We sell vacuum ovens and refrigeration service kits, and buy in the pump that goes with both.
We want our own: a portable two-stage, oil-sealed rotary vane vacuum pump for air and water vapour.

1. Volume is 20,000 a year. Aim for a factory cost of 100 US dollars, with motor and cord.
2. Displacement at least 110 L/min. Ultimate pressure 0.05 mbar or lower.
3. A wet oven load must not leave water in the oil. Any setting for wet work must stay put under vibration.
4. Customers' hoses need two male ends: 3/8 JIC (SAE J514, 9/16-18 UNF, 37 degrees) and 1/4 SAE flare (J513, 7/16-20 UNF, 45 degrees).
5. If the power fails under vacuum, neither oil nor air may run back into the oven.
6. It plugs into a 110 V, 60 Hz NEMA 5-15 outlet and draws no more than 10 A running. The cord must hold a 100 N pull.
7. Without hoses and cord it fits a shelf space 350 long, 140 wide and 290 mm high. Mass is 10 kg at most.
8. One gloved hand carries it. The handle bears three times the pump's weight.
9. It runs for hours indoors at 5 to 45 °C.
10. No visible oil mist. A neglected, clogged exhaust must not put more than 0.2 bar into the housing.
11. The oil level can be read from the front while running. One 350 ml bottle fills the pump, and it drains without being taken apart.
12. Our depots replace worn parts with hex keys and ordinary gauges.

Our shop turns, mills, grinds, presses sheet, moulds plastics, assembles and leak tests. Regular suppliers offer sand, gravity, investment and die castings, forgings, extrusions, sintered parts, rubber, springs, laminates, heat treatment, coatings, motors and electrical parts.

**Design reasoning**

**What the brief comes down to**

1. **Load cases.** The inlet side bears 1 bar from outside; the vented oil case only about 0.1 bar from inside. At 9.5 kg with its oil the handle must take 3 x 9.5 x 9.81 = 280 N. Peak shaft torque is estimated at 2.1 N m.

**Speed buys size**

2. **A two-pole motor drives the pump directly at 3,440 rpm.** The first stage traps a pocket of about 6 cm², 30 mm long, twice a turn: 36 cm³, or 124 L/min. A four-pole motor at 1,720 rpm would need 64 cm³ a turn for 110 L/min. With the same bore, the two stages grow by about 34 mm, which takes the pump to the 350 mm limit and adds iron.
3. **The pump has its own journals and a jaw coupling.** A rotor hung on the motor shaft would save the coupling, but a 0.05 mm sealing gap would then depend on the motor's bearings. The coupling is rated 12.5 N m, six times the peak.

**Five flat plates instead of a bored housing**

4. **The pumping cartridge is a stack** of drive plate, stator, middle plate, stator and end plate: 16 + 30 + 16 + 14 + 12 = 88 mm. A one-piece iron housing needs deep off-centre bores and cross-drilled ports. Sintered steel plates get their ports as notches in the press, then need drilling, tapping and grinding. The cost aim decides this. The stages are 30 and 14 mm long, a ratio of 2.1.
5. **Rotors and vanes.** Bores are 52 mm, set 5 mm below the shaft. Rotors of 41.9 mm leave 0.05 mm at the top. They are hardened 42CrMo4; the second one's tang is driven by the first one's slot. A ring ties the first rotor's slotted end and gives it an unbroken journal. Phenolic vanes slide 10 mm, pushed out by springs and rotation.
6. **Exhaust flaps** are 0.1 mm spring steel under curved stops. The first stage's flap vents the surplus early in pump-down, when the shorter second stage cannot swallow it all.

**Oil without an oil pump**

7. **The cartridge stands in the oil**, its flat top and flaps 3.5 mm below the fill line. Pressure difference draws oil to the journals. A pocket in the second journal carries about 5 mm³ a turn to the vane slot, or 17 ml/min, and never joins supply and slot. A geared oil pump would add parts and cost. A slow seep along the journals at rest remains.

**Guarding the oven**

8. **The check valve is a hollow float, open while running.** A spring-shut valve with a 7 mm seat would have to open at 5 Pa x 38 mm² = 0.2 mN, less than a practical spring gives. Returning oil or air lifts the float 3 mm onto a rubber seat.
9. **Wet loads get a gas ballast valve.** Backing off a knob admits air through a 1 mm hole to the second stage, so that vapour leaves before it condenses. A ball stops blowback. An O-ring on the stem drags and holds the setting.

**Two castings and what hangs on them**

10. **Bracket and oil case are die-cast A380.** Cast iron weighs 2.7 times as much at the same wall, and the 10 kg are needed for motor and cartridge. At 20,000 a year the dies pay. The bracket carries cartridge, motor, inlet, handle and base, so the case comes off with four screws and no pipework. Bracket fins lie in the motor's cooling air; the case has six fins a side.
11. **The window** has 27 mm clear. Its glass goes in from inside, so case pressure seats it. A bright line beside it marks the level.
12. **The exhaust cap** closes the M24 fill hole and holds a fibre mist element on its seat with a spring. About 6 N over a 29.5 mm mean diameter lets a clogged element lift near 0.09 bar.
13. **The handle** is filled nylon. Its post sweeps forward, so the grip reaches over the estimated centre of mass, 36 mm behind the bracket's face.
14. **Electrics.** The motor takes 750 W: 750 / (110 x 0.8) = 8.5 A. Box and cover sit on the motor. The cord's bushing sits in a hole with flats, and the earth core is the longest, so it lets go last.

**How each family is made**

- Case and bracket: die cast, milled and powder coated, with sealing faces masked. They need draft, cored bosses and machining stock.
- Plates and stators: pressed, sintered, drilled and ground. Ports open to a face.
- Rotors and ring: turned, hardened and ground. Slots are open at one end.
- Vanes: milled from laminate.
- Flaps, stops, baffle, reflector, face panel: stamped, with screw holes clear of bends.
- Inlet fittings and knob: turned from bar.
- Cap, lid, handle, box, cover, base, float rest: injection moulded, with even walls and few slides. Box and base are then tapped for the screws of cover and feet.
- Bezel and valve seat: pressed from nitrile, parted away from sealing edges.
- Springs: coiled with closed ends.
- Bought: motor, coupling, capacitor, switch, cord, glass, mist element, screen, float, seals, feet, labels, dowels and screws.

**Order of assembly**

1. Press seal and dowels into the bracket; lay in the port O-rings.
2. Stack the cartridge, centre the plates on the journals, set each sealing gap on a dial gauge and tighten the two tie screws.
3. Bolt on the cartridge; add flaps, stops and baffle.
4. Label the motor's cowl; fit key, hubs and motor, and bond the motor to the bracket.
5. Fit glass, reflector, panel and drain plug to the case; close it on its O-ring.
6. Fit check valve, inlet and ballast valve, then base and feet.
7. Wire the box on the bench, screw it to the motor, connect the switch and close the cover.
8. Add the handle. Weld the exhaust cap, fill with oil, fit the cap, run in and test.

**Check against the brief**

1. Cost: not costed; parts and work must be priced before release. Sintered plates, the missing oil pump and a bought motor serve it. Volume suits the tooling.
2. Displacement: met, 124 L/min. Ultimate pressure: designed for 0.02 mbar, to be tested.
3. Wet loads and knob drag: to be tested.
4. Hose ends: met, male 9/16-18 UNF with a 37 degree cone and 7/16-20 UNF with a 45 degree one.
5. Flow back: to be tested for short stops, missed for long ones. A few ml/min are expected to seep past the journals, so for a long stop the user must shut off and vent the inlet. Power can fail unattended, so the inlet needs a solenoid valve that then shuts off the oven and vents the pump; its cost is open.
6. Current: 8.5 A by calculation, to be tested. Cord pull: to be tested.
7. Size: met, 316 x 125 x 258 mm over drain plug, side inlet and handle. Mass: 9.2 kg dry and 9.5 kg with oil by calculation, but 3.9 kg of this is the motor's unconfirmed mass; to be weighed against the 10 kg.
8. Handle: about 65 MPa in its foot with the whole load at the grip's far end. On a bracket of up to 90 °C, filled nylon keeps only about half its strength, so the foot must be thickened, then tested hot. One gloved hand: missed for a wide glove. The opening is only 81 mm long right under the grip and 92 mm lower down, and the inlet fitting stands only about 14 mm beside its front end. The grip must grow both ways about the centre of mass and rise above cover and inlet fitting, within the 32 mm of height left, until a wide glove fits. That loads the foot harder, which has to be worked out, and the exhaust cap must still unscrew in front of the grip or below it. A mock-up with the new inlet valve must prove the room.
9. Heat: 50 to 70 °C is estimated in a 25 °C room, so up to 90 °C at 45 °C. A heat run must prove it; a cold start at 5 °C is to be tested too. Metal this hot burns bare hands. Case and motor cowl each carry a hot-surface label, as is usual on such pumps; one on the case alone would leave the motor's fins unmarked. The cowl is of glass-filled nylon, as the label's glue wouldn't hold on polypropylene.
10. Mist: to be tested. Clogged exhaust: lifts near 0.09 bar; the pressure at full flow is to be tested.
11. Level: readable at rest, to be tested while running. The line is only 1.5 mm below the window's top, so overfilling is hard to see; the window must move up. Fill: about 0.3 L, to be confirmed. Drain: met, but a pool 2 mm deep at the front and 4 mm at the rear stays unless the pump is tilted.
12. Service: met for vanes, springs, flaps, the window's bezel, the switch and the feet, with hex keys and a dial gauge, and by hand for the exhaust cap, renewed whole with its mist element; missed for the shaft seal, which is pressed in, the valve seat and the motor's capacitor, which need spanners, and the cord's bushing, which needs pliers. Window, cover and feet have socket screws in tapped holes, as tapping screws would call for a screwdriver. The base must come off to reach the coupling's set screw, and new vanes mean setting the gaps again. To the buyer: may depots also keep spanners, pliers and a seal press?

One more trade-off: the oil case reaches far out in front of the bracket. With the front feet close to the bracket's face, pressing on the case's front edge with 9.5 x 9.81 x 51.5 / 88.5 = 54 N would tip the pump over the feet's front edges. So the base runs on under the case and carries its front feet 70 mm further forward; tipping takes 9.5 x 9.81 x 121.5 / 18.5 = 612 N. A press of 200 N there puts 271 N on the front feet, 77 mm ahead of the bracket. The base's eight long ribs hold that to about 30 MPa, where four would let it reach 45. This costs about 70 g, and the drain still stands 9 mm ahead of the base.

The model that follows has neither the inlet valve nor the larger grip, nor yet the thicker foot and the higher window. Release waits for these four, for the pricing and the tests, and for the buyer's answer on depot tools. Valve and handle add size and mass, so these must be checked again, and the handle's load with them.

design.py (build123d, millimetres) builds the pieces and their assembly, and ends with product, the parts list, where each made piece names the folder of its shop programs. Its other words: bodies: what moves as one, the first standing still; joins: how the copies of a body hold; joints: a tree, each at 0 in the pose drawn; after: joints that move first; holds_by: the pair that keeps a setting, or hand, or load; stops: copies that meet at the end of a range; followers: pushed along until they touch; springs: their two ends; cables: drawn only; order: each copy with the way it comes from, and how far; show: about six seconds of the product at work; comes_out: pulls right out; along: threaded on before the wire is fixed; limbs: a latch, tab or flap that bends as part of its piece; yearly: how many are made in a year; spec: the ratings, loads, sizes and flows of such a product; harnesses: wires and cables with their ends, holds and runs, cut to length; fills: oil, gas, sand, potting or vacuum in a vessel, not drawn. Part 1 of 2:

FILE: design.py
"""Two-stage oil-sealed rotary vane vacuum pump: 36 cm3 a turn, 124 L/min at 3440 rpm."""
import math

from build123d import *


# Case, bracket, cartridge and motor share one frame: origin on the shaft at the bracket's face, y up, z to the front.
AXIS = 78  # shaft above the floor
PITCH = {3: 0.5, 4: 0.7, 5: 0.8, 6: 1, 10: 1, 12: 1, 14: 1.5, 24: 1.5}  # fine from M10 on
CORD, GLAND = 1.5, 1.15  # O-rings and the depth of their seats: 23% squeeze
CAST_STOCK = 0.5

# Oil case
CASE_L, CASE_FLANGE, FRONT_WALL = 104, 6, 3.5
FLANGE_TOP, FLANGE_SIDE = 95, [(56.5, -55), (62, 40), (61, 89.5)]
CASE_SCREW, CASE_SCREWS = 4, [(-54, 83), (54, 83), (50, -48), (-50, -48)]
# Sections: crown, right side from the top down, keel
CASE_REAR = 90.5, [(38, 88), (48.5, 78), (49.5, 74), (59, 68), (59, 56), (54.5, 56), (52, -21.5), (55, -21.5), (55, -32), (37, -45)], -47.5
CASE_FRONT = 84, [(37, 81.5), (45.5, 75.5), (47.5, 73.5), (58, 64.5), (58, 57), (53.5, 57), (51, -22.5), (54, -22.5), (54, -31.5), (36, -44)], -46.5
ROOM_REAR = 88, [(36.5, 85.5), (47, 72), (52, 68), (49.5, -32), (36, -42.5)], -45
ROOM_FRONT = 81, [(35.5, 78.5), (44.5, 71), (50, 66.5), (47.5, -31), (35, -40.5)], -43
FACETS = [(35.5, 0), (48, 4), (64, 24)]  # of the front: x, and how far back
FIN_TOP, FIN_PITCH, FIN_ROOT, FIN_REACH = 45, 11.2, 3.7, [61, 61, 60.5, 60, 59.3, 58]
PANEL_Y, PANEL_W, PANEL_H, PANEL_CORNER, PANEL_T, PANEL_SINK = 18.5, 83, 85, 8, 0.5, 0.8
FILL_Y, FILL_TO, FILL_W, FILL_DEPTH = 32.5, 28, 1, 0.2  # the oil level line
SIGHT_Y, SIGHT_BOSS, SIGHT_CLEAR, SIGHT_LIP = 20.5, 36, 27, 2
SIGHT_BORE, SIGHT_DEPTH = 33.4, 8.4  # the glass goes in from inside, so that pressure seats it on the lip
GLASS_D, GLASS_T, BEZEL_D, BEZEL_L = 30, 4, 32.4, 7  # the bezel's lips are squeezed 20%
REFLECTOR_DISH, REFLECTOR_CIRCLE, REFLECTOR_HOLE = 1, 20, 4.4
REFLECTOR_D, REFLECTOR_T, REFLECTOR_VENT = 50, 1.2, 14.4
REFLECTOR_SCREWS = [(p.position.X, p.position.Y) for p in PolarLocations(21, 3, 90)]
DRAIN_Y, DRAIN_D, DRAIN_L, DRAIN_SPOT, DRAIN_SINK = -36.3, 10, 10, 15, 2
FILLER_Z, FILLER_Y, FILLER_D, FILLER_SPOT, FILLER_PAD = 55, 86, 24, 32, 78.5
FILLER_BOSS = FILLER_SPOT + 6  # keeps a full wall round the cap's sunken seat
LABEL_Z, LABEL_W, LABEL_L = 93, 45, 18
CASE_CORD, GROOVE_W, GROOVE_DEPTH = 2, 2.5, 1.55  # the flange seats metal to metal round an O-ring
GROOVE = 91.3, [(38.5, 88.6), (55.4, 69.5), (52.8, -33.8), (37.3, -45.7)], -48.3, 8

# Centre bracket
BRACKET_L, BRACKET_PLATE, BELL_D, CHANNEL = 58, 5, 87, 1.5
BELL_FINS, BELL_FIN_REACH = 5, 55  # a side, in the air that leaves the motor's fins
TOWER = [(32, 93.5), (45, 82), (35, 25)]
TOWER_ROOM = [(30.5, 89.5), (41, 80.5), (31.5, 25)]
DECK, SOLE = 92, -56  # milled seats of handle and base
INLET_X, INLET_Z, INLET_Y, BLOCK_X, BLOCK_L, TETHER_X = 35, -11, 95.5, 53.5, 23, 48
BALLAST_X, BALLAST_Z, BALLAST_Y = -28, -11.5, 93.5
BALLAST_COLUMN = {9.5: [(-4, 8), (-3.5, 19), (3, 19.5), (3, 59), (-11, 59), (-6, 28), (-12, 8)], 11.5: [(4.5, 57), (4.5, 75), (10, 75), (10, DECK), (-4.5, DECK), (-4.5, 57)]}  # depth: outline
HEAVY_SPOTS = [(-20.5, 82.8, 13), (22, 83.5, 15), (-29.5, 82.5, 6), (-34.5, 34, 20), (31, 34, 4.5), (31, 43, 4.5), (-34.2, 45, 11), (-34.5, 54, 12), (-35, -35, 20), (35, -35, 20)]  # cored out
SUCTION, SUCTION_D, SUCTION_RING = (INLET_X, 20), 8.5, 12
BLEED, BLEED_D, BLEED_RING = (BALLAST_X, 23), 3, 6  # gas ballast passage
VALVE_DEPTH, BALL_DEPTH = 28, 32
SUCTION_L, BLEED_L = INLET_Y - SUCTION[1] + 4.5, BALLAST_Y - BLEED[1] + 1
TAP_DEPTH, BOLT_DEPTH = 11.5, 14  # of blind threads
SEAL_D, SEAL_W, SEAL_SEAT, SEAL_BACK = 30, 7, CHANNEL + 7.3, 1.5  # DIN 3760 17 x 30 x 7
HANDLE_X, HANDLE_YS, BASE_X, BASE_YS = 19, (29.5, 51.5), 17, (22, 48)  # screws
HANDLE_TAPS = [(x, DECK, -y) for x in (-HANDLE_X, HANDLE_X) for y in HANDLE_YS]
BOND_TAP = -14, 60, -BRACKET_L  # for the bonding lead
BASE_TAPS = [(x, SOLE, -y) for x in (-BASE_X, BASE_X) for y in BASE_YS]

# Cartridge
STACK = [16, 30, 16, 14, 12]  # drive plate, first stator, middle plate, second stator, end plate
LEVEL = [sum(STACK[:k]) for k in range(6)]
PLATE_TOP, PLATE_X = 29, 41  # the flat top carries the flaps, and lies under the fill line
PLATE = [(12, -37), (37, -26), (PLATE_X, -12), (PLATE_X, 8), (44, 14), (44, PLATE_TOP), (-35, PLATE_TOP), (-PLATE_X, 10), (-PLATE_X, -12), (-37, -26), (-12, -37)]
BORE, OFFSET, JOURNAL, PLAY, SEAL_GAP = 52, 5, 17, 0.04, 0.05
ROTOR_D = BORE - 2 * OFFSET - 2 * SEAL_GAP
BOLTS, TIES = [(-34, 4), (34, 4), (32, -21), (-32, -21)], [(-34, -9), (34, -9)]
TIE_DEPTH, DOWEL_D, DOWEL_L, DOWEL_IN, DOWEL_TIGHT, DOWEL_SLIP = 10, 5, 12, 7, 4.98, 5.05  # the dowels enter the tie screws' holes from behind
PORT_X, PORT_FROM, PORT_TO, CROSSOVER = 12, 8, 18, (23.5, 26.5)
END_BORE, BORE_CHAMFER = 8, 0.5  # the chamfers clear the radius that grinding leaves at a journal's root
RING_BORE, RING_FIT, RING_CHAMFER, TANG_D = 14, 0.03, 0.3, 13.6
FEED_Y, FEED_ZS, FEED_D = -2.5, (3.7, 11.5), 3  # oil holes from the sump to the two journals in the middle plate
POCKET_DEPTH, OILWAY_L = 0.8, 6  # a pocket in the second journal carries 5 mm3 a turn from its oil hole to the oilway, and never joins the two
POCKET = JOURNAL / 2, 0, FEED_ZS[1] - STACK[2]
SLOT, SLOT_FLOOR, VANE_PLAY, VANE_H, STUB, TANG = 4, -0.3, 0.1, 22, 7, 6.5
VANE_T = SLOT - VANE_PLAY
VANE_SPRINGS = {1: (7, 23), 3: (7,)}  # along each stage
SPRING_HOLE, SPRING_SINK = 2.5, 7
EXHAUST_D, EXHAUST_L, FLAP_TAP = 6, 14, 4.5
FLAP_SCREWS, FLAP_FROM, FLAP_TO, FLAP_ROOT, FLAP_W, FLAP_T = (3, 24), -18, 29, -1, 10, 0.1
STOP_T, STOP_R, STOP_ANGLE, STOP_TIP = 1.2, 30, 14, 9.5  # rolled onto this curve, a flap bears 320 MPa
BAFFLE_SCREWS, BAFFLE_W, BAFFLE_L, BAFFLE_FOOT, BAFFLE_Y, BAFFLE_T = [(-22, 21), (22, 21)], 54, 78, 15, 50, 0.8
BEND_R = 1.5

# Coil springs: wire, outside, fitted length, free length, active coils
VANE_SPRING = 0.3, 2.3, BORE - 2 * VANE_H + 2 * SPRING_SINK, 26, 24
BALL_SPRING = 0.25, 4, 12.8, 19.3, 23  # presses until the knob leaves its thread; two turns open, the ball lifts at 0.4 bar
RELIEF_SPRING = 0.8, 13, 8.5, 19, 3.5  # a clogged mist element lifts at 0.09 bar

# Drive: four lugs on the holes and spigot of IEC flange FF100, an 11 x 23 shaft, jaw coupling size 14
MOTOR_L, MOTOR_D, MOTOR_CORE, MOTOR_FLANGE, MOTOR_PAD, COWL_L = 152, 110, 96, 8, 56, 42
SPIGOT, SPIGOT_L, MOTOR_CIRCLE, SHAFT_D, SHAFT_L = 80, 3, 100, 11, 23
MOTOR_SCREWS = [(MOTOR_CIRCLE / 2 * math.cos(a), MOTOR_CIRCLE / 2 * math.sin(a)) for a in map(math.radians, range(45, 360, 90))]
HUB_D, HUB_L, HUB_GAP, KEY_W, KEY_L, KEY_SEAT = 30, 11, 13, 4, 10, 3
SHAFT_END = SHAFT_L + HUB_GAP - BRACKET_L  # of the pump
KEY_Z = SHAFT_END + HUB_L / 2

# Inlet
BODY_AF, BODY_NECK, BODY_L, BODY_HEX, SIDE_Z = 19, 15, 37.5, (4.5, 30.5), 23.5
SIDE_PORT = 0, BODY_AF / 2, SIDE_Z
BODY_BORE, SEAT_BORE, SCREEN_Z = 8.5, 7, 11
BODY_STUD, STUD, SIDE_STUD, TAPER = (14, 12), (12, 8), (10, 6.5), 1 / 16  # DIN 158 taper threads and their lengths
STAND_OFF, GAUGE = 1, 2  # a taper thread is tight before its shoulder seats, and has its named diameter so many turns inside the port
THIN_RING, THIN_CORD, THIN_GLAND = 7, 1, 0.75
# 3/8 JIC male, SAE J514, 9/16-18 UNF; 1/4 flare male, SAE J513, 7/16-20 UNF
LARGE = dict(af=16, hex=5, length=16.5, d=14.29, pitch=1.411, cone=37, tip=8.1, root=12, nose=4.8, neck=4, bore=7.5, stud=STUD)
SMALL = dict(af=12, hex=4.5, length=12.7, d=11.11, pitch=1.27, cone=45, tip=5.6, root=9, nose=3.8, neck=2.5, bore=4.8, stud=SIDE_STUD)
# The check valve lies open until returning oil or air lifts its float: a spring that shut it would need more than 2 Pa to open
VALVE_D, FLOAT_D, REST_H = 12.5, 9.5, 4.5
SEAT_FLANGE, SEAT_SHANK, SEAT_BEAD = (11.5, 1.5), (9, 4), (10, 1.5)  # of the rubber seat: diameter, length
KNOB_D, KNOB_H = 11, 9
KNOB_STUD, KNOB_LAND, KNOB_NECK, KNOB_BORE, KNOB_VENT, JET_D, BALL_D = (6, 16.5), (6.7, 9.7), 4.5, 2, -1.8, 1, 4
KNOB_GROOVES = {"air groove": (-3, 0), "O-ring groove": (-8.5, -6.5), "thread relief": (-KNOB_LAND[1] - 2, -KNOB_LAND[1])}
KNOB_SEAT = THIN_RING + 2 * THIN_CORD, THIN_GLAND  # for the O-ring that the head shuts on
KNOB_SLEEVE = KNOB_NECK + 2 * GLAND, 10.5  # the stem's O-ring drags in it and keeps the setting

# Exhaust cap, from its seat up; welded shut, it unscrews as one and is renewed as one
CAP_NECK, CAP_STEP, LID_D, LID_RING, LID_WELL = 31, 39, 48, 33, 24
LID_FROM, LID_ROOF, LID_TO = 7, 50, 51.5
LID_RIBS, RIB_W, RIB_REACH = 8, 5.5, 25.5
LID_BORE, WELD_L, CAP_TOP, CAP_STUD = 44, 1.5, 12, 8
ELEMENT_D, ELEMENT_BORE, ELEMENT_Z, ELEMENT_H, ELEMENT_CAP, RELIEF_LIFT = 33, 26, 6.5, 31.5, 1.5, 2
ELEMENT_TOP = ELEMENT_Z + ELEMENT_H + ELEMENT_CAP

# Handle, from the deck up; outlines are (y, z)
HANDLE_W, NECK_W, NECK_BLEND, FOOT_T = 26, 15, 3.5, 4.5
GRIP = [(-18, 50.5), (-18, 88), (106, 82), (106, 57), (94, 57), (91, 67), (10, 69), (2, 61), (2, 50.5)]  # over the centre of mass, and hooked at its end
NECK = [(2, 6), (-17, 26), (-17, 57), (1, 57), (1, 34), (14, 23), (56, 12), (56, 1), (34, 1)]  # its sweep
HANDLE_RIBS = (6, 27, 48, 69, 90), (36, 64)

# Electrical box, from the motor's pad up; plans are (half width, y), profiles (y, z)
WALL = 2
BOX_PLAN, BOX_RIM = [(27.7, 84.5), (35.6, 189)], [(75, 47), (200, 20.5)]
COVER_PLAN, COVER_FROM, COVER_LAP, COVER_DRAFT = [(32, 80), (38.6, 192)], 17, 4, 3
COVER_TOP, COVER_HUMP = [(75, 60), (90, 64.5), (100, 72.5), (130, 73), (170, 58.5), (200, 47)], 75.5
COVER_CHEEK = [(84, 15), (96, 52), (112, 64), (156, 54), (178, 36), (184, 15)]
COVER_SCREWS = [(-17.5, 95, 47), (17.5, 95, 47), (-26, 176, 35), (26, 176, 35)]  # x, y, top of the pillar
WELL_D = 7.8
BOX_SCREWS = [(-20, 108), (20, 108), (-20, 162), (20, 162)]
CAPACITOR_Y, CAPACITOR_Z, CAPACITOR_D, CAPACITOR_H, CAPACITOR_POLES, POLE_H = 121, 11, 35, 50, (-4, 4), 2  # its leads turn over under the hump
TERMINAL_Y, EARTH_AT, BOND_AT, BUSH_Z, SWITCH_Z = 147, (2, 159), (0, 74), 10, 35

# Wiring
TAB_W, TAB_T, TAB_L = 6.3, 0.8, 7  # push-on tabs, IEC 61210
MOTOR_TABS = {"U": (4.5, TAB_W), "Z": (-6, 4.8)}  # x and width of the pairs for supply and capacitor: the widths keep their leads from being swapped
MOTOR_POLES, FLAG_Z = (-3.5, 3.5), 4
BRIDGE_X, BRIDGE_Y, BRIDGE_W, BRIDGE_SPAN, BRIDGE_H, BRIDGE_T = 22, 128, 4, 4.5, 6, 1.5  # for cable ties 2.5 wide
PAIR_R, CAN_TIE_Z = 2.7, 49  # half a tied pair of leads; the tie round the capacitor keeps its leads from the box's rim
BUSH_HEAD, BUSH_TAIL, BUSH_GRIP, JACKET_END = 7.2, 10.8, 4, 16  # from the rear wall: the cord's jacket runs on past the bushing
BARREL_END = 11.5, 0, 1.7  # where the wire leaves a ring terminal
PLUG_L, PLUG_AXIS, MAINS_D = 86, -5.2, 8.4
RUN_AMPS, START_AMPS = 8.5, 7  # 750 W at a power factor of 0.8; the capacitor's, for a second at each start

# Base
BASE_PLAN, FOOT_H, BASE_WALL = [(45, -95), (56.5, -81), (56.5, 156), (45, 170)], 10, 3  # runs on under the oil case, so that a press on its front doesn't tip the pump
BASE_H = AXIS + SOLE - FOOT_H
FEET = [(-36, -77), (36, -77), (-41, 150), (41, 150)]

UP = (Align.CENTER, Align.CENTER, Align.MIN)
DOWN = (Align.CENTER, Align.CENTER, Align.MAX)
CUT = Mode.SUBTRACT


def mirrored(half):
    return [*half, *[(-x, y) for x, y in reversed(half)]]


def outline(points, radius=0, plane=Plane.XY):
    anticlockwise = sum(a[0] * b[1] - a[1] * b[0] for a, b in zip(points, [*points[1:], points[0]])) > 0
    with BuildSketch(plane) as shape:
        Polygon(*points[::1 if anticlockwise else -1], align=None)
        if radius:
            fillet(shape.vertices(), radius)
    return shape.sketch


def turned(profile, mode=Mode.ADD):
    revolve(outline(profile, plane=Plane.XZ), Axis.Z, mode=mode)


def pad(x0, x1, y0, y1, z, height, radius=0, draft=0, mode=Mode.ADD):
    extrude(outline([(x0, y0), (x1, y0), (x1, y1), (x0, y1)], radius, Plane.XY.offset(z)), height, taper=draft, mode=mode)


def bosses(places, z, d, height, draft=1.5, mode=Mode.ADD):
    with Locations(*[Plane((x, y, z), z_dir=(0, 0, height)) for x, y in places]):
        Cone(d / 2, d / 2 - abs(height) * math.tan(math.radians(draft)), abs(height), align=UP, mode=mode)


def holes(places, d, depth, way=(0, 0, -1)):
    with Locations(*[Plane(Vector(p), z_dir=way) for p in places]):
        Cylinder(d / 2, depth, align=UP, mode=CUT)


def tapped(places, d, depth, way=(0, 0, -1)):
    holes(places, d, depth, way)
    holes(places, d - PITCH[d], depth + 2 * PITCH[d], way)


def ring(bore, outside, height):
    with BuildPart() as part:
        Cylinder(outside / 2, height, align=UP)
        Hole(bore / 2)
    return part.part


# Oil case and what sits in it
def section(z, crown, side, keel, radius):
    with BuildSketch(Plane.XY.offset(z)) as shape:
        with BuildLine():
            Polyline(*side)
            mirror(about=Plane.YZ)
            for (x, y), middle in ((side[0], crown), (side[-1], keel)):
                ThreePointArc((x, y), (0, middle), (-x, y))
        make_face()
        fillet(shape.vertices(), radius)
    return shape.sketch


def flange(z):
    (x0, y0), _, (x1, y1) = FLANGE_SIDE
    with BuildSketch(Plane.XY.offset(z)) as shape:
        with BuildLine():
            ThreePointArc(*FLANGE_SIDE)
            ThreePointArc((x1, y1), (0, FLANGE_TOP), (-x1, y1))
            ThreePointArc(*mirrored(FLANGE_SIDE)[3:])
            Line((-x0, y0), (x0, y0))
        make_face()
        fillet(shape.vertices(), 5)
    return shape.sketch


def facets(front):
    plan = mirrored([*[(x, front - back) for x, back in FACETS], (FACETS[-1][0], -5)])
    extrude(outline(plan, 2, Plane.XZ), 100, both=True, mode=Mode.INTERSECT)


def octagon(z, grow):
    x, y, corner = PANEL_W / 2 + grow, PANEL_H / 2 + grow, PANEL_CORNER + 0.6 * grow
    half = [(x - corner, y), (x, y - corner), (x, corner - y), (x - corner, -y)]
    return outline(mirrored(half), 2, Plane((0, PANEL_Y, z)))


def case_casting():
    lugs = [(x, SIGHT_Y + y) for x, y in REFLECTOR_SCREWS]
    with BuildPart() as room:
        loft([section(-CAST_STOCK, *ROOM_REAR, 3), section(CASE_L, *ROOM_FRONT, 3)], ruled=True)
        facets(CASE_L - FRONT_WALL)
        with BuildSketch(Plane((0, FILLER_PAD, FILLER_Z), x_dir=(1, 0, 0), z_dir=(0, 1, 0.025))):
            Circle(FILLER_BOSS / 2)
            Polygon(*mirrored([(FILLER_BOSS / 2 - 0.3, 3), (FILLER_BOSS / 2 + 6, -50)]), align=None)
        extrude(amount=12, mode=CUT)  # thickens the roof for the filler's thread
        bosses([(0, SIGHT_Y)], CASE_L, SIGHT_BORE + 7, -SIGHT_DEPTH, 3, CUT)
        bosses(lugs, CASE_L, 8.5, -SIGHT_DEPTH, 3, CUT)
        bosses([(0, DRAIN_Y)], CASE_L, DRAIN_D + 9, -DRAIN_L, 3, CUT)
    with BuildPart() as case:
        loft([section(CASE_FLANGE, *CASE_REAR, 1), section(CASE_L + 1, *CASE_FRONT, 1)], ruled=True)
        for k, reach in enumerate(FIN_REACH):
            y = FIN_TOP - k * FIN_PITCH
            pad(-reach, reach, y - FIN_ROOT / 2, y + FIN_ROOT / 2, CASE_FLANGE, CASE_L - CASE_FLANGE - 2, 1.6, 0.6)
        facets(CASE_L)
        extrude(flange(-CAST_STOCK), CASE_FLANGE + CAST_STOCK, taper=2)
        extrude(octagon(CASE_L - 4, 3.5), 4, taper=20)  # frame round the face panel
        extrude(octagon(CASE_L, 0.5), -PANEL_SINK, taper=15, mode=CUT)
        bosses([(0, SIGHT_Y)], CASE_L - PANEL_SINK, SIGHT_BOSS, PANEL_SINK, 15)
        add(room.part, mode=CUT)
        bosses([(0, SIGHT_Y)], CASE_L - SIGHT_LIP, SIGHT_CLEAR, SIGHT_LIP, -3, CUT)  # cored holes
        bosses([(0, SIGHT_Y)], CASE_L - SIGHT_DEPTH, SIGHT_BORE, SIGHT_DEPTH - SIGHT_LIP, 3, CUT)
        bosses(lugs, CASE_L - SIGHT_DEPTH, 2.3, 5.9, 2.5, CUT)
        bosses([(0, DRAIN_Y)], CASE_L, DRAIN_D - 1.6, -DRAIN_L, 3, CUT)
        add(filler_core(), mode=CUT)
    return case.part


def filler_core():
    with BuildPart(Plane((0, FILLER_PAD - 1, FILLER_Z), z_dir=(0, 1, 0))) as core:
        Cone(FILLER_D / 2 - 1.8, FILLER_D / 2 + 0.6, 45, align=UP)
    return core.part


def make_oil_case():
    with BuildPart() as case:
        add(case_casting())
        split(bisect_by=Plane.XY)
        holes(CASE_SCREWS, CASE_SCREW + 0.5, CASE_FLANGE, (0, 0, 1))
        with BuildSketch():
            offset(section(0, *GROOVE), GROOVE_W / 2)
            offset(section(0, *GROOVE), -GROOVE_W / 2, mode=CUT)
        extrude(amount=GROOVE_DEPTH, mode=CUT)
        holes([(0, DRAIN_Y, CASE_L)], DRAIN_SPOT, DRAIN_SINK)
        holes([(0, DRAIN_Y, CASE_L)], DRAIN_D, DRAIN_L)  # M10 x 1 for a DIN 908 plug
        tapped([(x, SIGHT_Y + y, CASE_L - SIGHT_DEPTH) for x, y in REFLECTOR_SCREWS], 3, FLAP_TAP, (0, 0, 1))  # the same screws as the flaps
        seat = [(0, FILLER_Y, FILLER_Z)]
        holes(seat, FILLER_SPOT, 5, (0, 1, 0))
        holes(seat, FILLER_D + 4, GLAND, (0, -1, 0))
        holes(seat, FILLER_D, 10, (0, -1, 0))
    return case.part


def make_case_o_ring():  # as it lies in its groove
    path = section(0, *GROOVE).wire()
    with BuildPart() as seal:
        with BuildSketch(Plane(path @ 0, x_dir=(0, 0, 1), z_dir=path % 0)):
            Circle(CASE_CORD / 2)
        sweep(path=path)
    return seal.part


def make_face_panel():
    with BuildPart() as panel:
        extrude(octagon(0, 0), PANEL_T)
        holes([(0, SIGHT_Y, PANEL_T)], SIGHT_BOSS + 0.5, PANEL_T)
        notch((-FILL_TO, FILL_Y), (FILL_TO, FILL_Y), FILL_W, PANEL_T, FILL_DEPTH)
    return panel.part


def make_warning_label():
    with BuildPart() as label:
        skin = loft([section(CASE_FLANGE, *CASE_REAR, 1), section(CASE_L + 1, *CASE_FRONT, 1)], ruled=True, mode=Mode.PRIVATE)
        with Locations((0, CASE_FRONT[0], LABEL_Z)):
            Box(LABEL_W, 10, LABEL_L)
        with Locations((0, 0.2)):
            add(skin, mode=Mode.INTERSECT)
        add(skin, mode=CUT)
    return label.part


def dish(lift, reach):
    """All that lies above the reflector's back face, raised by lift."""
    with BuildPart() as body:
        with BuildSketch(Plane.XZ) as half:
            rim, floor = SIGHT_CLEAR / 2 - 0.5, lift - REFLECTOR_DISH
            Polygon((0, floor), (rim - 2.5, floor), (rim, lift), (reach, lift), (reach, 10), (0, 10), align=None)
            fillet(half.vertices().filter_by_position(Axis.X, 1, rim), 2)
        revolve(axis=Axis.Z)
    return body.part


def make_reflector():
    with BuildPart() as reflector:
        add(dish(0, REFLECTOR_D / 2))
        add(dish(REFLECTOR_T, REFLECTOR_D), mode=CUT)
        with PolarLocations(REFLECTOR_CIRCLE / 2, 6, 30):
            Hole(REFLECTOR_HOLE / 2)
        notch((0, REFLECTOR_CIRCLE / 2), (0, REFLECTOR_VENT - REFLECTOR_HOLE / 2), REFLECTOR_HOLE, 0, 5)  # lets the air out from behind the glass
        for place in REFLECTOR_SCREWS:
            through(place, 3.2)
    return reflector.part


def make_glass_bezel():
    with BuildPart() as bezel:
        Cylinder(BEZEL_D / 2, BEZEL_L, align=UP)
        chamfer(bezel.edges().filter_by(GeomType.CIRCLE), 0.5)
        Hole(SIGHT_CLEAR / 2)
        holes([(0, 0, (BEZEL_L + GLASS_T) / 2)], GLASS_D, GLASS_T)
    return bezel.part


def make_sight_glass():
    with BuildPart() as glass:
        Cylinder(GLASS_D / 2, GLASS_T)
    return glass.part


# Centre bracket
def inlet_core():
    with BuildPart(Plane((INLET_X, SUCTION[1] - 3, INLET_Z), z_dir=(0, 1, 0))) as core:
        step = INLET_Y - VALVE_DEPTH - SUCTION[1] + 3 + CAST_STOCK
        Cone(SUCTION_D / 2 - 1.3, SUCTION_D / 2 - 0.2, step, align=UP)
        with Locations((0, 0, step)):
            Cone(VALVE_D / 2 - 0.9, VALVE_D / 2 + 0.2, 55, align=UP)
    return core.part


def ballast_core():
    with BuildPart(Plane((BALLAST_X, BALLAST_Y - 17, BALLAST_Z), z_dir=(0, 1, 0))) as core:
        Cone(1.8, 3.3, 44, align=UP)
    return core.part


def bracket_casting():
    deep = BRACKET_L + CAST_STOCK - BRACKET_PLATE
    with BuildPart() as bracket:
        extrude(flange(CAST_STOCK), -BRACKET_PLATE - CAST_STOCK, taper=2)
        extrude(outline(mirrored(TOWER), 4, Plane.XY.offset(-BRACKET_PLATE)), -deep, taper=1)
        extrude(outline(mirrored(TOWER_ROOM), 3, Plane.XY.offset(-BRACKET_PLATE - deep)), deep, taper=1.3, mode=CUT)
        bosses([(0, 0)], -BRACKET_PLATE, BELL_D, -deep, 1)
        with BuildSketch(Plane.XY.offset(-BRACKET_PLATE)):
            with GridLocations(0, FIN_PITCH, 1, BELL_FINS):
                RectangleRounded(2 * BELL_FIN_REACH, FIN_ROOT, 1.6)
        extrude(amount=3 - deep, taper=0.8)
        with BuildSketch(Plane.XY.offset(-BRACKET_PLATE)):
            with PolarLocations(MOTOR_CIRCLE / 2 - 4, 4, 45):
                SlotCenterToCenter(8, 9.8)
        extrude(amount=-deep, taper=0.7)  # lugs for the motor
        for side in (-1, 1):  # ribs for the screws of handle and base
            pad(side * HANDLE_X - 5, side * HANDLE_X + 5, DECK - 17, DECK, -BRACKET_PLATE, -deep, 2, 1)
            pad(side * BASE_X - 4.7, side * BASE_X + 4.7, SOLE - 1.5, -33, CAST_STOCK, -BRACKET_L - 2 * CAST_STOCK, 2, 0.7)
        pad(BOND_TAP[0] - 4.5, BOND_TAP[0] + 4.5, 33, BOND_TAP[1] + 5, -BRACKET_PLATE, -deep, 2, 0.7)
        bosses([(0, 0)], -BRACKET_PLATE - deep, SPIGOT - 2 * CAST_STOCK, deep, 1.3, CUT)
        pad(INLET_X - 9, INLET_X + 9, SUCTION[1] - 7.5, INLET_Y - VALVE_DEPTH, CAST_STOCK, INLET_Z - 9, 1.5, 1.5)  # suction column
        pad(INLET_X - 11.5, INLET_X + 11.5, INLET_Y - VALVE_DEPTH - 4, INLET_Y + 1, CAST_STOCK, 4 - BLOCK_L, 1.5, 1.5)
        pad(INLET_X - 7, INLET_X + 7, INLET_Y - VALVE_DEPTH - 3, DECK, -BRACKET_PLATE, BRACKET_PLATE + 1 - BLOCK_L, 1.5, 1.5)
        pad(INLET_X - 8, BLOCK_X, 87, INLET_Y + 1, CAST_STOCK, -BLOCK_L, 1, 1.5)
        pad(HANDLE_X, INLET_X, DECK - 17.5, DECK, -BRACKET_PLATE, BRACKET_PLATE + 5 - BLOCK_L, 1, 1.5)
        for depth, points in BALLAST_COLUMN.items():
            extrude(outline(points, 1.5, Plane((BALLAST_X, 0, -BRACKET_PLATE))), -depth, taper=2)
        pad(BALLAST_X - 6, BALLAST_X + 6, DECK - 16, BALLAST_Y + 1, CAST_STOCK, BALLAST_Z - 6.5, 1, 1.5)
        bosses([(0, 0)], -BRACKET_PLATE, SEAL_D + 8, BRACKET_PLATE - SEAL_SEAT - SEAL_BACK, 3)
        with BuildSketch(Plane.XY.offset(-BRACKET_PLATE)):  # bosses for the cartridge bolts run out into the bell
            for x, y in BOLTS:
                SlotCenterPoint((1.2 * x, 1.2 * y), (x, y), 12)
            Circle(BELL_D / 2 - 1, mode=Mode.INTERSECT)
        extrude(amount=-14.5, taper=1.5)
        bosses(TIES, -BRACKET_PLATE, 10, -6, 3)
        bosses(CASE_SCREWS, -BRACKET_PLATE, 9.5, -6, 3)
        pad(-19, 19, -43, 80, CAST_STOCK, -CHANNEL - CAST_STOCK, 5, 10, CUT)  # lets oil reach the seal and the drive journal
        bosses([(0, 0)], 0, SEAL_D - 0.6, CAST_STOCK - SEAL_SEAT, 3, CUT)
        bosses([(0, 0)], 0, JOURNAL + 6, -12, 3, CUT)
        for x, y, depth in HEAVY_SPOTS:
            bosses([(x, y)], CAST_STOCK, 6.5, -depth, 2.5, CUT)
        bosses(BOLTS, CAST_STOCK, 4.7, -15, 2.5, CUT)
        bosses(MOTOR_SCREWS, -BRACKET_L - CAST_STOCK, 4, 11, 2.5, CUT)
        bosses(TIES, CAST_STOCK, 4, -DOWEL_IN, 3, CUT)
        bosses([BLEED], CAST_STOCK, BLEED_D, -7, 3, CUT)
        bosses([SUCTION], CAST_STOCK, SUCTION_D - 1, INLET_Z, 2.5, CUT)
        add([inlet_core(), ballast_core()], mode=CUT)
    return bracket.part


def make_centre_bracket():
    down, up = (0, -1, 0), (0, 1, 0)
    with BuildPart() as bracket:
        add(bracket_casting())
        pad(-70, 70, SOLE, INLET_Y, 0, -BRACKET_L, mode=Mode.INTERSECT)  # milled faces
        pad(-50, 50, DECK, 100, -BLOCK_L, -BRACKET_L, mode=CUT)
        holes(CASE_SCREWS, CASE_SCREW, 12)
        tapped(BOLTS, 6, BOLT_DEPTH)
        holes(TIES, DOWEL_TIGHT, DOWEL_IN)
        holes(TIES, DOWEL_D - 0.2, DOWEL_IN + 1)
        holes([(0, 0)], SEAL_D, SEAL_SEAT)
        bosses([(0, 0)], -CHANNEL, SEAL_D + 1, -2, 30, CUT)  # lead-in
        for port, d, bore, depth in ((SUCTION, SUCTION_D - 0.5, SUCTION_RING, -INLET_Z), (BLEED, BLEED_D + 0.5, BLEED_RING, -BALLAST_Z)):
            holes([port], d, depth)
            with Locations((*port, -GLAND)):
                add(ring(bore + CORD - 2, bore + CORD + 2, GLAND), mode=CUT)
        holes([(0, 0, -BRACKET_L)], SPIGOT, SPIGOT_L + 1, (0, 0, 1))
        tapped([(x, y, -BRACKET_L) for x, y in MOTOR_SCREWS], 5, TAP_DEPTH, (0, 0, 1))
        tapped([BOND_TAP], 4, TAP_DEPTH, (0, 0, 1))
        inlet = [(INLET_X, INLET_Y, INLET_Z)]
        for d, depth in ((BODY_STUD[0], BODY_STUD[1] + 2), (VALVE_D, VALVE_DEPTH), (SUCTION_D, SUCTION_L)):
            holes(inlet, d, depth, down)
        holes([(TETHER_X, INLET_Y, INLET_Z)], 3, 4, down)
        ballast = [(BALLAST_X, BALLAST_Y, BALLAST_Z)]
        holes(ballast, KNOB_D + 1, 3, up)
        for d, depth in (KNOB_SEAT, KNOB_SLEEVE, (KNOB_STUD[0], KNOB_STUD[1] + 2), (KNOB_STUD[0] - 1, BALL_DEPTH), (BLEED_D, BLEED_L)):
            holes(ballast, d, depth, down)
        tapped(HANDLE_TAPS, 5, TAP_DEPTH, down)
        tapped(BASE_TAPS, 5, TAP_DEPTH, up)
        holes([(0, SOLE, KEY_Z)], 8, 20, up)  # reaches the hub's set screw and drains the bell
    return bracket.part


# Cartridge. Blanks are as sintered, with stock where they are ground.
def slab(k, stock):
    seat = stock / 2 * (k in VANE_SPRINGS)
    with BuildSketch(Plane.XY.offset(-stock)) as plan:
        add(outline([(x, y + seat * (y == PLATE_TOP)) for x, y in PLATE], 4))
        with Locations(*BOLTS, *(TIES if k else [])):
            Circle(3.3, mode=CUT)
    extrude(plan.sketch, STACK[k] + 2 * stock)


def through(place, d):
    with Locations(place):
        Hole(d / 2)


def notch(start, end, width, z, depth):
    with BuildSketch(Plane.XY.offset(z)) as slot:
        SlotCenterPoint((Vector(start) + Vector(end)) / 2, end, width)
    extrude(slot.sketch, depth, both=True, mode=CUT)


def drive_plate_blank(stock=0):
    with BuildPart() as plate:
        slab(0, stock)
        through((0, 0), JOURNAL - 2 * stock)
        through(SUCTION, SUCTION_D)
        through(BLEED, BLEED_D + 1)
    return plate.part


def first_stator_blank(stock=0):
    with BuildPart() as stator:
        slab(1, stock)
        through((0, -OFFSET), BORE - 2 * stock)
        through(BLEED, BLEED_D + 1)
        notch(SUCTION, (0, -OFFSET), SUCTION_D + 0.5, 0, 12)  # inlet
        pad(-PORT_TO, -PORT_FROM, 0, CROSSOVER[1], STACK[1] - 8, STACK[1], 1.4, mode=CUT)  # outlet to the second stage
    return stator.part


def middle_plate_blank(stock=0):
    with BuildPart() as plate:
        slab(2, stock)
        through((0, 0), JOURNAL - 2 * stock)
        through(BLEED, BLEED_D + 1)
        pad(-PORT_TO, PORT_TO, *CROSSOVER, -1, 2 * STACK[2], 1.4, mode=CUT)  # leads over the sealing line
        notch((0, 0), (0, JOURNAL / 2 + 0.5), FEED_D, STACK[2], OILWAY_L)  # oilway to the second rotor's slot
    return plate.part


def second_stator_blank(stock=0):
    with BuildPart() as stator:
        slab(3, stock)
        through((0, -OFFSET), BORE - 2 * stock)
        pad(PORT_FROM, PORT_TO, 0, CROSSOVER[1], 6, -STACK[3], 1.4, mode=CUT)  # inlet
        notch(BLEED, (4 - BORE / 2, 0), BLEED_D, 0, 2)  # ballast air joins the pocket once it is shut
    return stator.part


def end_plate_blank(stock=0):
    with BuildPart() as plate:
        slab(4, stock)
        holes([(0, 0, END_BORE)], JOURNAL - 2 * stock, STACK[4])
    return plate.part


def chamfer_bore(k):
    """Chamfers a plate's bore on the faces that a rotor runs against."""
    for z, way in ((0, 1), (STACK[k], -1)):
        if k - way in VANE_SPRINGS:
            bosses([(0, 0)], z, JOURNAL + 2 * BORE_CHAMFER, way, 45, CUT)


def valved(blank, k):
    with BuildPart() as stator:
        add(blank)
        holes([(-PORT_X, PLATE_TOP, STACK[k] / 2)], EXHAUST_D, EXHAUST_L, (0, -1, 0))
        tapped([(x, PLATE_TOP, STACK[k] / 2) for x in FLAP_SCREWS], 3, FLAP_TAP, (0, -1, 0))
    return stator.part


def make_drive_plate():
    with BuildPart() as plate:
        add(drive_plate_blank())
        chamfer_bore(0)
        for d, depth in ((DOWEL_SLIP, STACK[0]), (6, TIE_DEPTH)):
            holes([(x, y, STACK[0]) for x, y in TIES], d, depth)
    return plate.part


def make_first_stator():
    return valved(first_stator_blank(), 1)


def make_middle_plate():
    with BuildPart() as plate:
        add(middle_plate_blank())
        chamfer_bore(2)
        holes([(-PLATE_X, FEED_Y, z) for z in FEED_ZS], FEED_D, PLATE_X, (1, 0, 0))
    return plate.part


def make_second_stator():
    return valved(second_stator_blank(), 3)


def make_end_plate():
    with BuildPart() as plate:
        add(end_plate_blank())
        chamfer_bore(4)
        for place in BAFFLE_SCREWS:
            through(place, 4)
    return plate.part


def rotor_ends(k, stock=0):
    """The rear and the front half of a rotor, as (r, z) from each tip to the drum's rim; z = 0 is the stator's rear face."""
    r, drum, rear, front = (JOURNAL - PLAY) / 2 + stock, ROTOR_D / 2 + stock, PLAY / 2 - stock, STACK[k] - PLAY / 2 + stock
    nose = STACK[k] + STUB
    if k == 1:
        tip, seat, stub = SHAFT_END - LEVEL[1], SHAFT_D / 2 + stock, (RING_BORE + RING_FIT) / 2 + stock
        tail = [(seat - 0.5, tip), (seat, tip + 0.5), (seat, tip + HUB_L), (r - 1, tip + HUB_L), (r, tip + HUB_L + 2.5)]
    else:
        tip, seat, stub = STUB + 0.3 - TANG - STACK[2], TANG_D / 2 + stock, r
        tail = [(seat - 0.5, tip), (seat, tip + 0.5), (seat, tip + TANG), (r - 0.3, tip + TANG), (r, tip + TANG + 0.3)]
    return [*tail, (r, rear), (drum, rear)], [(stub - 0.5, nose), (stub, nose - 0.5), (stub, front), (drum, front)]


def slotted_rotor(k):
    rear, front = rotor_ends(k)
    turned([(0, rear[0][1]), *rear, *front[::-1], (0, front[0][1])])
    pad(-SLOT / 2, SLOT / 2, -BORE, BORE, SLOT_FLOOR, BORE, mode=CUT)


def make_first_rotor():
    with BuildPart() as rotor:
        slotted_rotor(1)
        with BuildSketch(Plane.XZ.offset(KEY_SEAT)):  # keyway DIN 6885, open to the end
            with Locations((0, KEY_Z - LEVEL[1] - KEY_L / 2)):
                SlotOverall(2 * KEY_L, KEY_W, rotation=90)
        extrude(amount=KEY_W, mode=CUT)
    return rotor.part


def make_second_rotor():
    with BuildPart() as rotor:
        slotted_rotor(3)
        for side in (-1, 1):  # the tang enters the first rotor's slot
            pad(side * VANE_T / 2, side * JOURNAL, -JOURNAL, JOURNAL, rotor_ends(3)[0][0][1], TANG, mode=CUT)
        holes([POCKET], FEED_D, POCKET_DEPTH, (-1, 0, 0))
    return rotor.part


def make_journal_ring():  # ties the slotted end of the first rotor, and gives it an unbroken journal
    with BuildPart() as journal:
        add(ring(RING_BORE, JOURNAL - PLAY, STUB))
        chamfer(journal.edges().filter_by(GeomType.CIRCLE), RING_CHAMFER)
    return journal.part


def vane(k):
    """The tip lies on y = 0."""
    with BuildPart() as blade:
        with BuildSketch(Plane.XY.offset(VANE_PLAY / 2)):
            with Locations((0, -VANE_H)):
                SlotOverall(2 * VANE_H, VANE_T, rotation=90)
            Rectangle(SLOT, 2 * VANE_H, mode=Mode.INTERSECT)
        extrude(amount=STACK[k] - VANE_PLAY)
        holes([(0, -VANE_H, z) for z in VANE_SPRINGS[k]], SPRING_HOLE, SPRING_SINK, (0, 1, 0))
    return blade.part


def make_first_vane():
    return vane(1)


def make_second_vane():
    return vane(3)


def coil(wire, outside, fitted, *_):
    return ring(outside - 2 * wire, outside, fitted)


def make_vane_spring():
    return coil(*VANE_SPRING)


def make_exhaust_flap():
    with BuildPart() as flap:
        pad(FLAP_FROM, FLAP_TO, -FLAP_W / 2, FLAP_W / 2, 0, FLAP_T, 3)
        for x in FLAP_SCREWS:
            through((x, 0), 3.4)
    return flap.part


def make_flap_stop():
    with BuildPart() as stop:
        with BuildSketch(Plane.XZ):
            with BuildLine():
                flat = Line((FLAP_TO, STOP_T / 2), (FLAP_ROOT, STOP_T / 2))
                bend = JernArc(flat @ 1, flat % 1, STOP_R + STOP_T / 2, -STOP_ANGLE)
                PolarLine(bend @ 1, STOP_TIP, 180 - STOP_ANGLE)
            trace(line_width=STOP_T)
        extrude(amount=FLAP_W / 2, both=True)
        for x in FLAP_SCREWS:
            through((x, 0), 3.4)
    return stop.part


def make_splash_baffle():
    with BuildPart() as baffle:
        pad(-BAFFLE_W / 2, BAFFLE_W / 2, BAFFLE_FOOT, BAFFLE_Y + BAFFLE_T, 0, BAFFLE_T)
        pad(-BAFFLE_W / 2, BAFFLE_W / 2, BAFFLE_Y, BAFFLE_Y + BAFFLE_T, 0, -BAFFLE_L)
        for out in (0, BAFFLE_T):
            fillet(baffle.edges().sort_by_distance((0, BAFFLE_Y + out, out))[0], BEND_R + out)
        for place in BAFFLE_SCREWS:
            through(place, 4.5)
    return baffle.part


# Inlet and gas ballast. Ends are (r, z) from the tip to the rim; z = 0 is the shoulder over the stud.
def stud_end(d, length):
    radius, lead = lambda z: (d + TAPER * (z + STAND_OFF + GAUGE * PITCH[d])) / 2, 0.5 * PITCH[d]
    return [(radius(-length) - lead, -length), (radius(lead - length), lead - length), (radius(0), 0)]


def hex_chamfer(af, z, way):
    return [(af / 2 - 0.2, z), (0.6 * af, z + way * 0.06 * af)]


def body_ends():
    r = BODY_NECK / 2
    return ([*stud_end(*BODY_STUD), (r, 0), (r, BODY_HEX[0]), *hex_chamfer(BODY_AF, BODY_HEX[0], 1)],
            [(r - 0.3, BODY_L), (r, BODY_L - 0.3), (r, BODY_HEX[1]), *hex_chamfer(BODY_AF, BODY_HEX[1], -1)])


def nipple_ends(n):
    top, root, r = n["hex"] + n["length"], n["root"] / 2, n["d"] / 2
    cone = (root - n["tip"] / 2) / math.tan(math.radians(n["cone"]))
    flare = [(n["tip"] / 2, top), (root, top - cone), (root, top - n["nose"]), (r, top - n["nose"] - r + root), (r, n["hex"])]
    return [*stud_end(*n["stud"]), *hex_chamfer(n["af"], 0, 1)], [*flare, *hex_chamfer(n["af"], n["hex"], -1)]


def knob_ends():
    r, (d, length), (land, land_l) = KNOB_D / 2, KNOB_STUD, KNOB_LAND
    stem = [(d / 2 - 0.7, -length), (d / 2, 0.7 - length), (d / 2, -land_l), (land / 2, -land_l), (land / 2, 0)]
    return [*stem, (r - 0.4, 0), (r, 0.4)], [(r - 0.6, KNOB_H), (r, KNOB_H - 0.6)]


def fitting(ends, af=None):
    low, high = ends
    turned([(0, low[0][1]), *low, *high[::-1], (0, high[0][1])])
    if af:
        with BuildSketch() as bar:
            RegularPolygon(af / 2, 6, major_radius=False)
        extrude(bar.sketch, 50, both=True, mode=Mode.INTERSECT)


def make_inlet_body():
    with BuildPart() as body:
        fitting(body_ends(), BODY_AF)
        Hole(SEAT_BORE / 2)
        for d, depth in ((STUD[0], STUD[1] + 0.5), (STUD[0] - 1, STUD[1] + 2), (BODY_BORE, BODY_L - SCREEN_Z)):
            holes([(0, 0, BODY_L)], d, depth)
        for d, depth in ((SIDE_STUD[0], BODY_AF / 2), (SIDE_STUD[0] - 1, BODY_AF / 2 + 1.5)):
            holes([SIDE_PORT], d, depth, (0, -1, 0))
        with Locations((0, 0, -BODY_STUD[1])):
            add(make_valve_seat(), mode=CUT)
    return body.part


def make_valve_seat():  # buttons into the inlet body's lower end
    with BuildPart() as seat:
        for (d, length), z in ((SEAT_FLANGE, 0), (SEAT_SHANK, SEAT_SHANK[1]), (SEAT_BEAD, SEAT_SHANK[1])):
            with Locations((0, 0, z)):
                Cylinder(d / 2, length, align=DOWN)
        Hole(SEAT_BORE / 2)
    return seat.part


def nipple(n):
    with BuildPart() as part:
        fitting(nipple_ends(n), n["af"])
        with Locations((0, 0, n["hex"])):
            add(ring(n["root"], n["d"] + 1, n["neck"]), mode=CUT)
        Hole(n["bore"] / 2)
    return part.part


def make_large_nipple():
    return nipple(LARGE)


def make_small_nipple():
    return nipple(SMALL)


def make_inlet_screen():
    with BuildPart() as screen:
        Cylinder(BODY_BORE / 2 + 0.045, 1, align=UP)
        with BuildSketch():
            with GridLocations(2.4, 2.4, 3, 3):
                Rectangle(2.2, 2.2)
            Circle(SEAT_BORE / 2, mode=Mode.INTERSECT)
        extrude(amount=1, mode=CUT)
    return screen.part


def make_float_rest():  # cradles the check valve's float clear of the suction passage
    with BuildPart() as rest:
        with BuildSketch():
            with PolarLocations(0, 2, 0, 180):
                Rectangle(VALVE_D, 1.4)
            Circle(VALVE_D / 2 - 0.15, mode=Mode.INTERSECT)
        extrude(amount=REST_H + 2.5, taper=0.7)
        with Locations((0, 0, REST_H + FLOAT_D / 2)):
            Sphere(FLOAT_D / 2, rotation=(0, -90, 45), mode=CUT)
    return rest.part


def make_ballast_knob():
    with BuildPart() as knob:
        fitting(knob_ends())  # the head has a diamond knurl
        for low, high in KNOB_GROOVES.values():
            with Locations((0, 0, low)):
                add(ring(KNOB_NECK, KNOB_D, high - low), mode=CUT)
        holes([(0, 0, KNOB_VENT + 1)], KNOB_BORE, KNOB_STUD[1])  # its mouth is the ball's seat
        holes([(0, 0, KNOB_VENT)], JET_D, KNOB_D, (1, 0, 0))  # meters the air
    return knob.part


def make_ballast_spring():
    return coil(*BALL_SPRING)


# Exhaust cap
def make_exhaust_cap():
    r, neck, step, rim, seat = FILLER_D / 2, CAP_NECK / 2, CAP_STEP / 2, LID_BORE / 2, ELEMENT_D / 2 + 0.7
    outside = [(r - 0.8, -CAP_STUD), (r, 0.8 - CAP_STUD), (r, 0), (neck - 0.2, 0), (neck, 2.5), (step - 0.2, 4.5), (step, LID_FROM),
               (rim, LID_FROM), (rim, LID_FROM + WELD_L), (rim - 0.2, LID_FROM + WELD_L), (rim - 0.3, CAP_TOP)]
    inside = [(rim - 2.4, CAP_TOP), (rim - 2.5, LID_FROM + 2.5), (seat + 0.2, LID_FROM + 2), (seat, ELEMENT_Z),
              (ELEMENT_BORE / 2 + 0.2, ELEMENT_Z), (ELEMENT_BORE / 2, 3.5), (r - 2.5, 1.5), (r - 2.8, -CAP_STUD)]
    with BuildPart() as cap:
        turned(outside + inside)
        pad(r, seat - 0.1, -0.6, 0.6, ELEMENT_Z, -1, mode=CUT)  # drains caught oil back under the element
    return cap.part

def make_cap_lid():
    roof, inside = LID_ROOF, LID_BORE / 2 - 0.7
    with BuildPart() as lid:
        with BuildSketch(Plane.XY.offset(LID_FROM)):
            with PolarLocations(RIB_REACH - 6, LID_RIBS):
                Rectangle(12, RIB_W + 0.5)
        extrude(amount=LID_TO - LID_FROM, taper=0.7)
        with BuildSketch(Plane.XY.offset(LID_TO)):
            with PolarLocations(RIB_REACH - 3, LID_RIBS):
                Rectangle(11, RIB_W - 2.6)
        extrude(amount=LID_FROM + 1.5 - LID_TO, taper=0.7, mode=CUT)  # a groove runs up each rib and over the top
        bosses([(0, 0)], LID_FROM, LID_D, roof - LID_FROM, 0.7)
        bosses([(0, 0)], roof, LID_RING, LID_TO - roof, 5)
        bosses([(0, 0)], LID_TO, LID_WELL, roof - LID_TO, 5, CUT)
        holes([(0, 0, CAP_TOP)], LID_BORE, CAP_TOP)
        bosses([(0, 0)], CAP_TOP, 2 * inside, roof - WALL - CAP_TOP, 0.7, CUT)
        with BuildSketch(Plane.XY.offset(roof - WALL)):  # ribs guide the element
            with PolarLocations(ELEMENT_D / 2 + 2.8, 4):
                Rectangle(5, 1.5)
        extrude(amount=ELEMENT_TOP - 3 + WALL - roof, taper=1)
        boss = ELEMENT_TOP + RELIEF_LIFT + WALL - roof
        bosses([(0, 0)], roof - WALL, 11, boss, 2)  # centres the spring and stops the element
        bosses([(0, 0)], roof - WALL, 8, boss, -1, CUT)
        with BuildSketch(Plane.XY.offset(roof)):  # vents round the well
            Circle(LID_WELL / 2 - 0.3)
            Circle(LID_WELL / 2 - 2, mode=CUT)
            with PolarLocations(0, 2, 45, 180):
                Rectangle(LID_WELL, 3, mode=CUT)
            Circle(1)
        extrude(amount=-WALL, mode=CUT)
    return lid.part


def make_mist_element():  # the gas passes outward through its wall
    return ring(ELEMENT_BORE, ELEMENT_D, ELEMENT_H)


def make_relief_spring():
    return coil(*RELIEF_SPRING)


# Handle, electrical box and base
def make_handle():
    with BuildPart() as handle:
        for points, width, edge in ((GRIP, HANDLE_W, 2.5), (NECK, NECK_W, 1.5)):
            with BuildPart() as half:
                extrude(outline(points, 4, Plane.YZ), width / 2, taper=1)
                chamfer(half.faces().sort_by(Axis.X)[-1].edges(), edge)
        with BuildPart():  # the neck flares into the post
            x, z = NECK_W / 2 + NECK_BLEND, GRIP[0][1] + 0.3
            extrude(outline([(0, z - x / 2), (x, z), (0, z + x / 2)], plane=Plane.XZ), 20, both=True)
            extrude(outline(NECK, 4, Plane.YZ), HANDLE_W / 2, taper=1, mode=Mode.INTERSECT)
        for points in (GRIP, [(y, min(z, GRIP[0][1] + 3)) for y, z in NECK]):
            with BuildSketch(Plane.YZ.offset(HANDLE_W / 2)):  # ribbed pockets keep the walls even
                Polygon(*points, align=None)
                offset(amount=-3.6, kind=Kind.INTERSECTION)
                with Locations(*[(y, 0) for y in HANDLE_RIBS[0]]):
                    Rectangle(2, 200, mode=CUT)
                with Locations(*[(GRIP[0][0], z) for z in HANDLE_RIBS[1]]):
                    Rectangle(70, 2, mode=CUT)
            extrude(amount=1.5 - HANDLE_W / 2, taper=1, mode=CUT)
        with BuildSketch(Plane.YZ):  # foot
            with Locations((sum(HANDLE_YS) / 2, 0)):
                Rectangle(HANDLE_YS[1] - HANDLE_YS[0] + 12, 2 * FOOT_T + 0.4)
        extrude(amount=HANDLE_X + 5.5, taper=0.7)
        split(bisect_by=Plane.XY)
        holes([(HANDLE_X, y) for y in HANDLE_YS], 5.5, 2 * FOOT_T, (0, 0, 1))
        mirror(about=Plane.YZ)
        with BuildSketch(grip_top()):
            RectangleRounded(HANDLE_W - 9, GRIP[2][0] - GRIP[1][0] - 14, 1)
        extrude(amount=-0.6, taper=10, mode=CUT)
    return handle.part


def grip_top():
    (y0, z0), (y1, z1) = GRIP[1:3]
    return Plane((0, (y0 + y1) / 2, (z0 + z1) / 2), x_dir=(1, 0, 0), z_dir=(0, z0 - z1, y1 - y0))


def rim_plane(drop=0):
    (y0, z0), (y1, z1) = BOX_RIM
    return Plane((0, y0, z0 - drop), x_dir=(1, 0, 0), z_dir=(0, z0 - z1, y1 - y0))


def inset(plan, by, z, radius):
    (w0, y0), (w1, y1) = plan
    return outline(mirrored([(w0 - by, y0 + by), (w1 - by, y1 - by)]), radius - by, Plane.XY.offset(z))


def rear_wall(plan, base, z, draft):
    """The outside of a drafted rear wall at height z."""
    lean = math.tan(math.radians(draft))
    return Plane((0, plan[1][1] - (z - base) * lean, z), x_dir=(1, 0, 0), z_dir=(0, 1, lean))


BUSH_SEAT, SWITCH_SEAT = rear_wall(BOX_PLAN, 0, BUSH_Z, -1), rear_wall(COVER_PLAN, COVER_FROM, SWITCH_Z, COVER_DRAFT)


def bridges(wall=0):
    """The tunnels under the tie bridges, or with their wall the bridges."""
    with BuildPart() as blocks:
        for x in (-BRIDGE_X, BRIDGE_X):
            reach = BRIDGE_SPAN / 2 + wall
            pad(x - BRIDGE_W / 2, x + BRIDGE_W / 2, BRIDGE_Y - reach, BRIDGE_Y + reach, 0, BRIDGE_H - BRIDGE_T + wall, draft=4)
        if wall:
            fillet(blocks.edges().filter_by(Axis.X).group_by(Axis.Z)[-1], 1)
    return blocks.part


def make_electrical_box():
    with BuildPart() as box:
        extrude(inset(BOX_PLAN, 0, 0, 4), 55, taper=-1)
        extrude(inset(BOX_PLAN, WALL, WALL, 4), 55, taper=-1, mode=CUT)
        split(bisect_by=rim_plane(), keep=Keep.BOTTOM)
        for x, y, top in COVER_SCREWS:
            bosses([(x, y)], top, 8, WALL - top, -1)
            bosses([(x, y)], 0, 5.6, top - 13, 1, CUT)
            tapped([(x, y, top)], 4, 9.5)
        bosses([(0, CAPACITOR_Y)], WALL, 27, CAPACITOR_Z - WALL, 2)
        bosses([(0, CAPACITOR_Y)], 0, 23, CAPACITOR_Z - WALL, 2, CUT)
        holes([(0, CAPACITOR_Y, CAPACITOR_Z)], 8.5, WALL)
        holes(BOX_SCREWS, 4.5, WALL, (0, 0, 1))
        pad(-14, 14, TERMINAL_Y - 7, EARTH_AT[1] + 6, 0, WALL, 1, mode=CUT)  # for the motor's terminals and earth boss
        add(bridges(BRIDGE_T))
        add(bridges(), mode=CUT)  # cored through the floor; the motor's pad shuts the windows
        with BuildSketch(BUSH_SEAT):
            Circle(7)
            Rectangle(14, 12.6, mode=Mode.INTERSECT)
        extrude(amount=WALL + 1, both=True, mode=CUT)
    return box.part


def cover_body(by, lift=0):
    with BuildPart() as body:
        extrude(inset(COVER_PLAN, by, COVER_FROM, 6), 60, taper=COVER_DRAFT)
        top = [(y + by / 2, z + lift - by) for y, z in COVER_TOP]
        extrude(outline([*top, (top[-1][0], 0), (top[0][0], 0)], 2, Plane.YZ), 50, both=True, mode=Mode.INTERSECT)
    return body.part
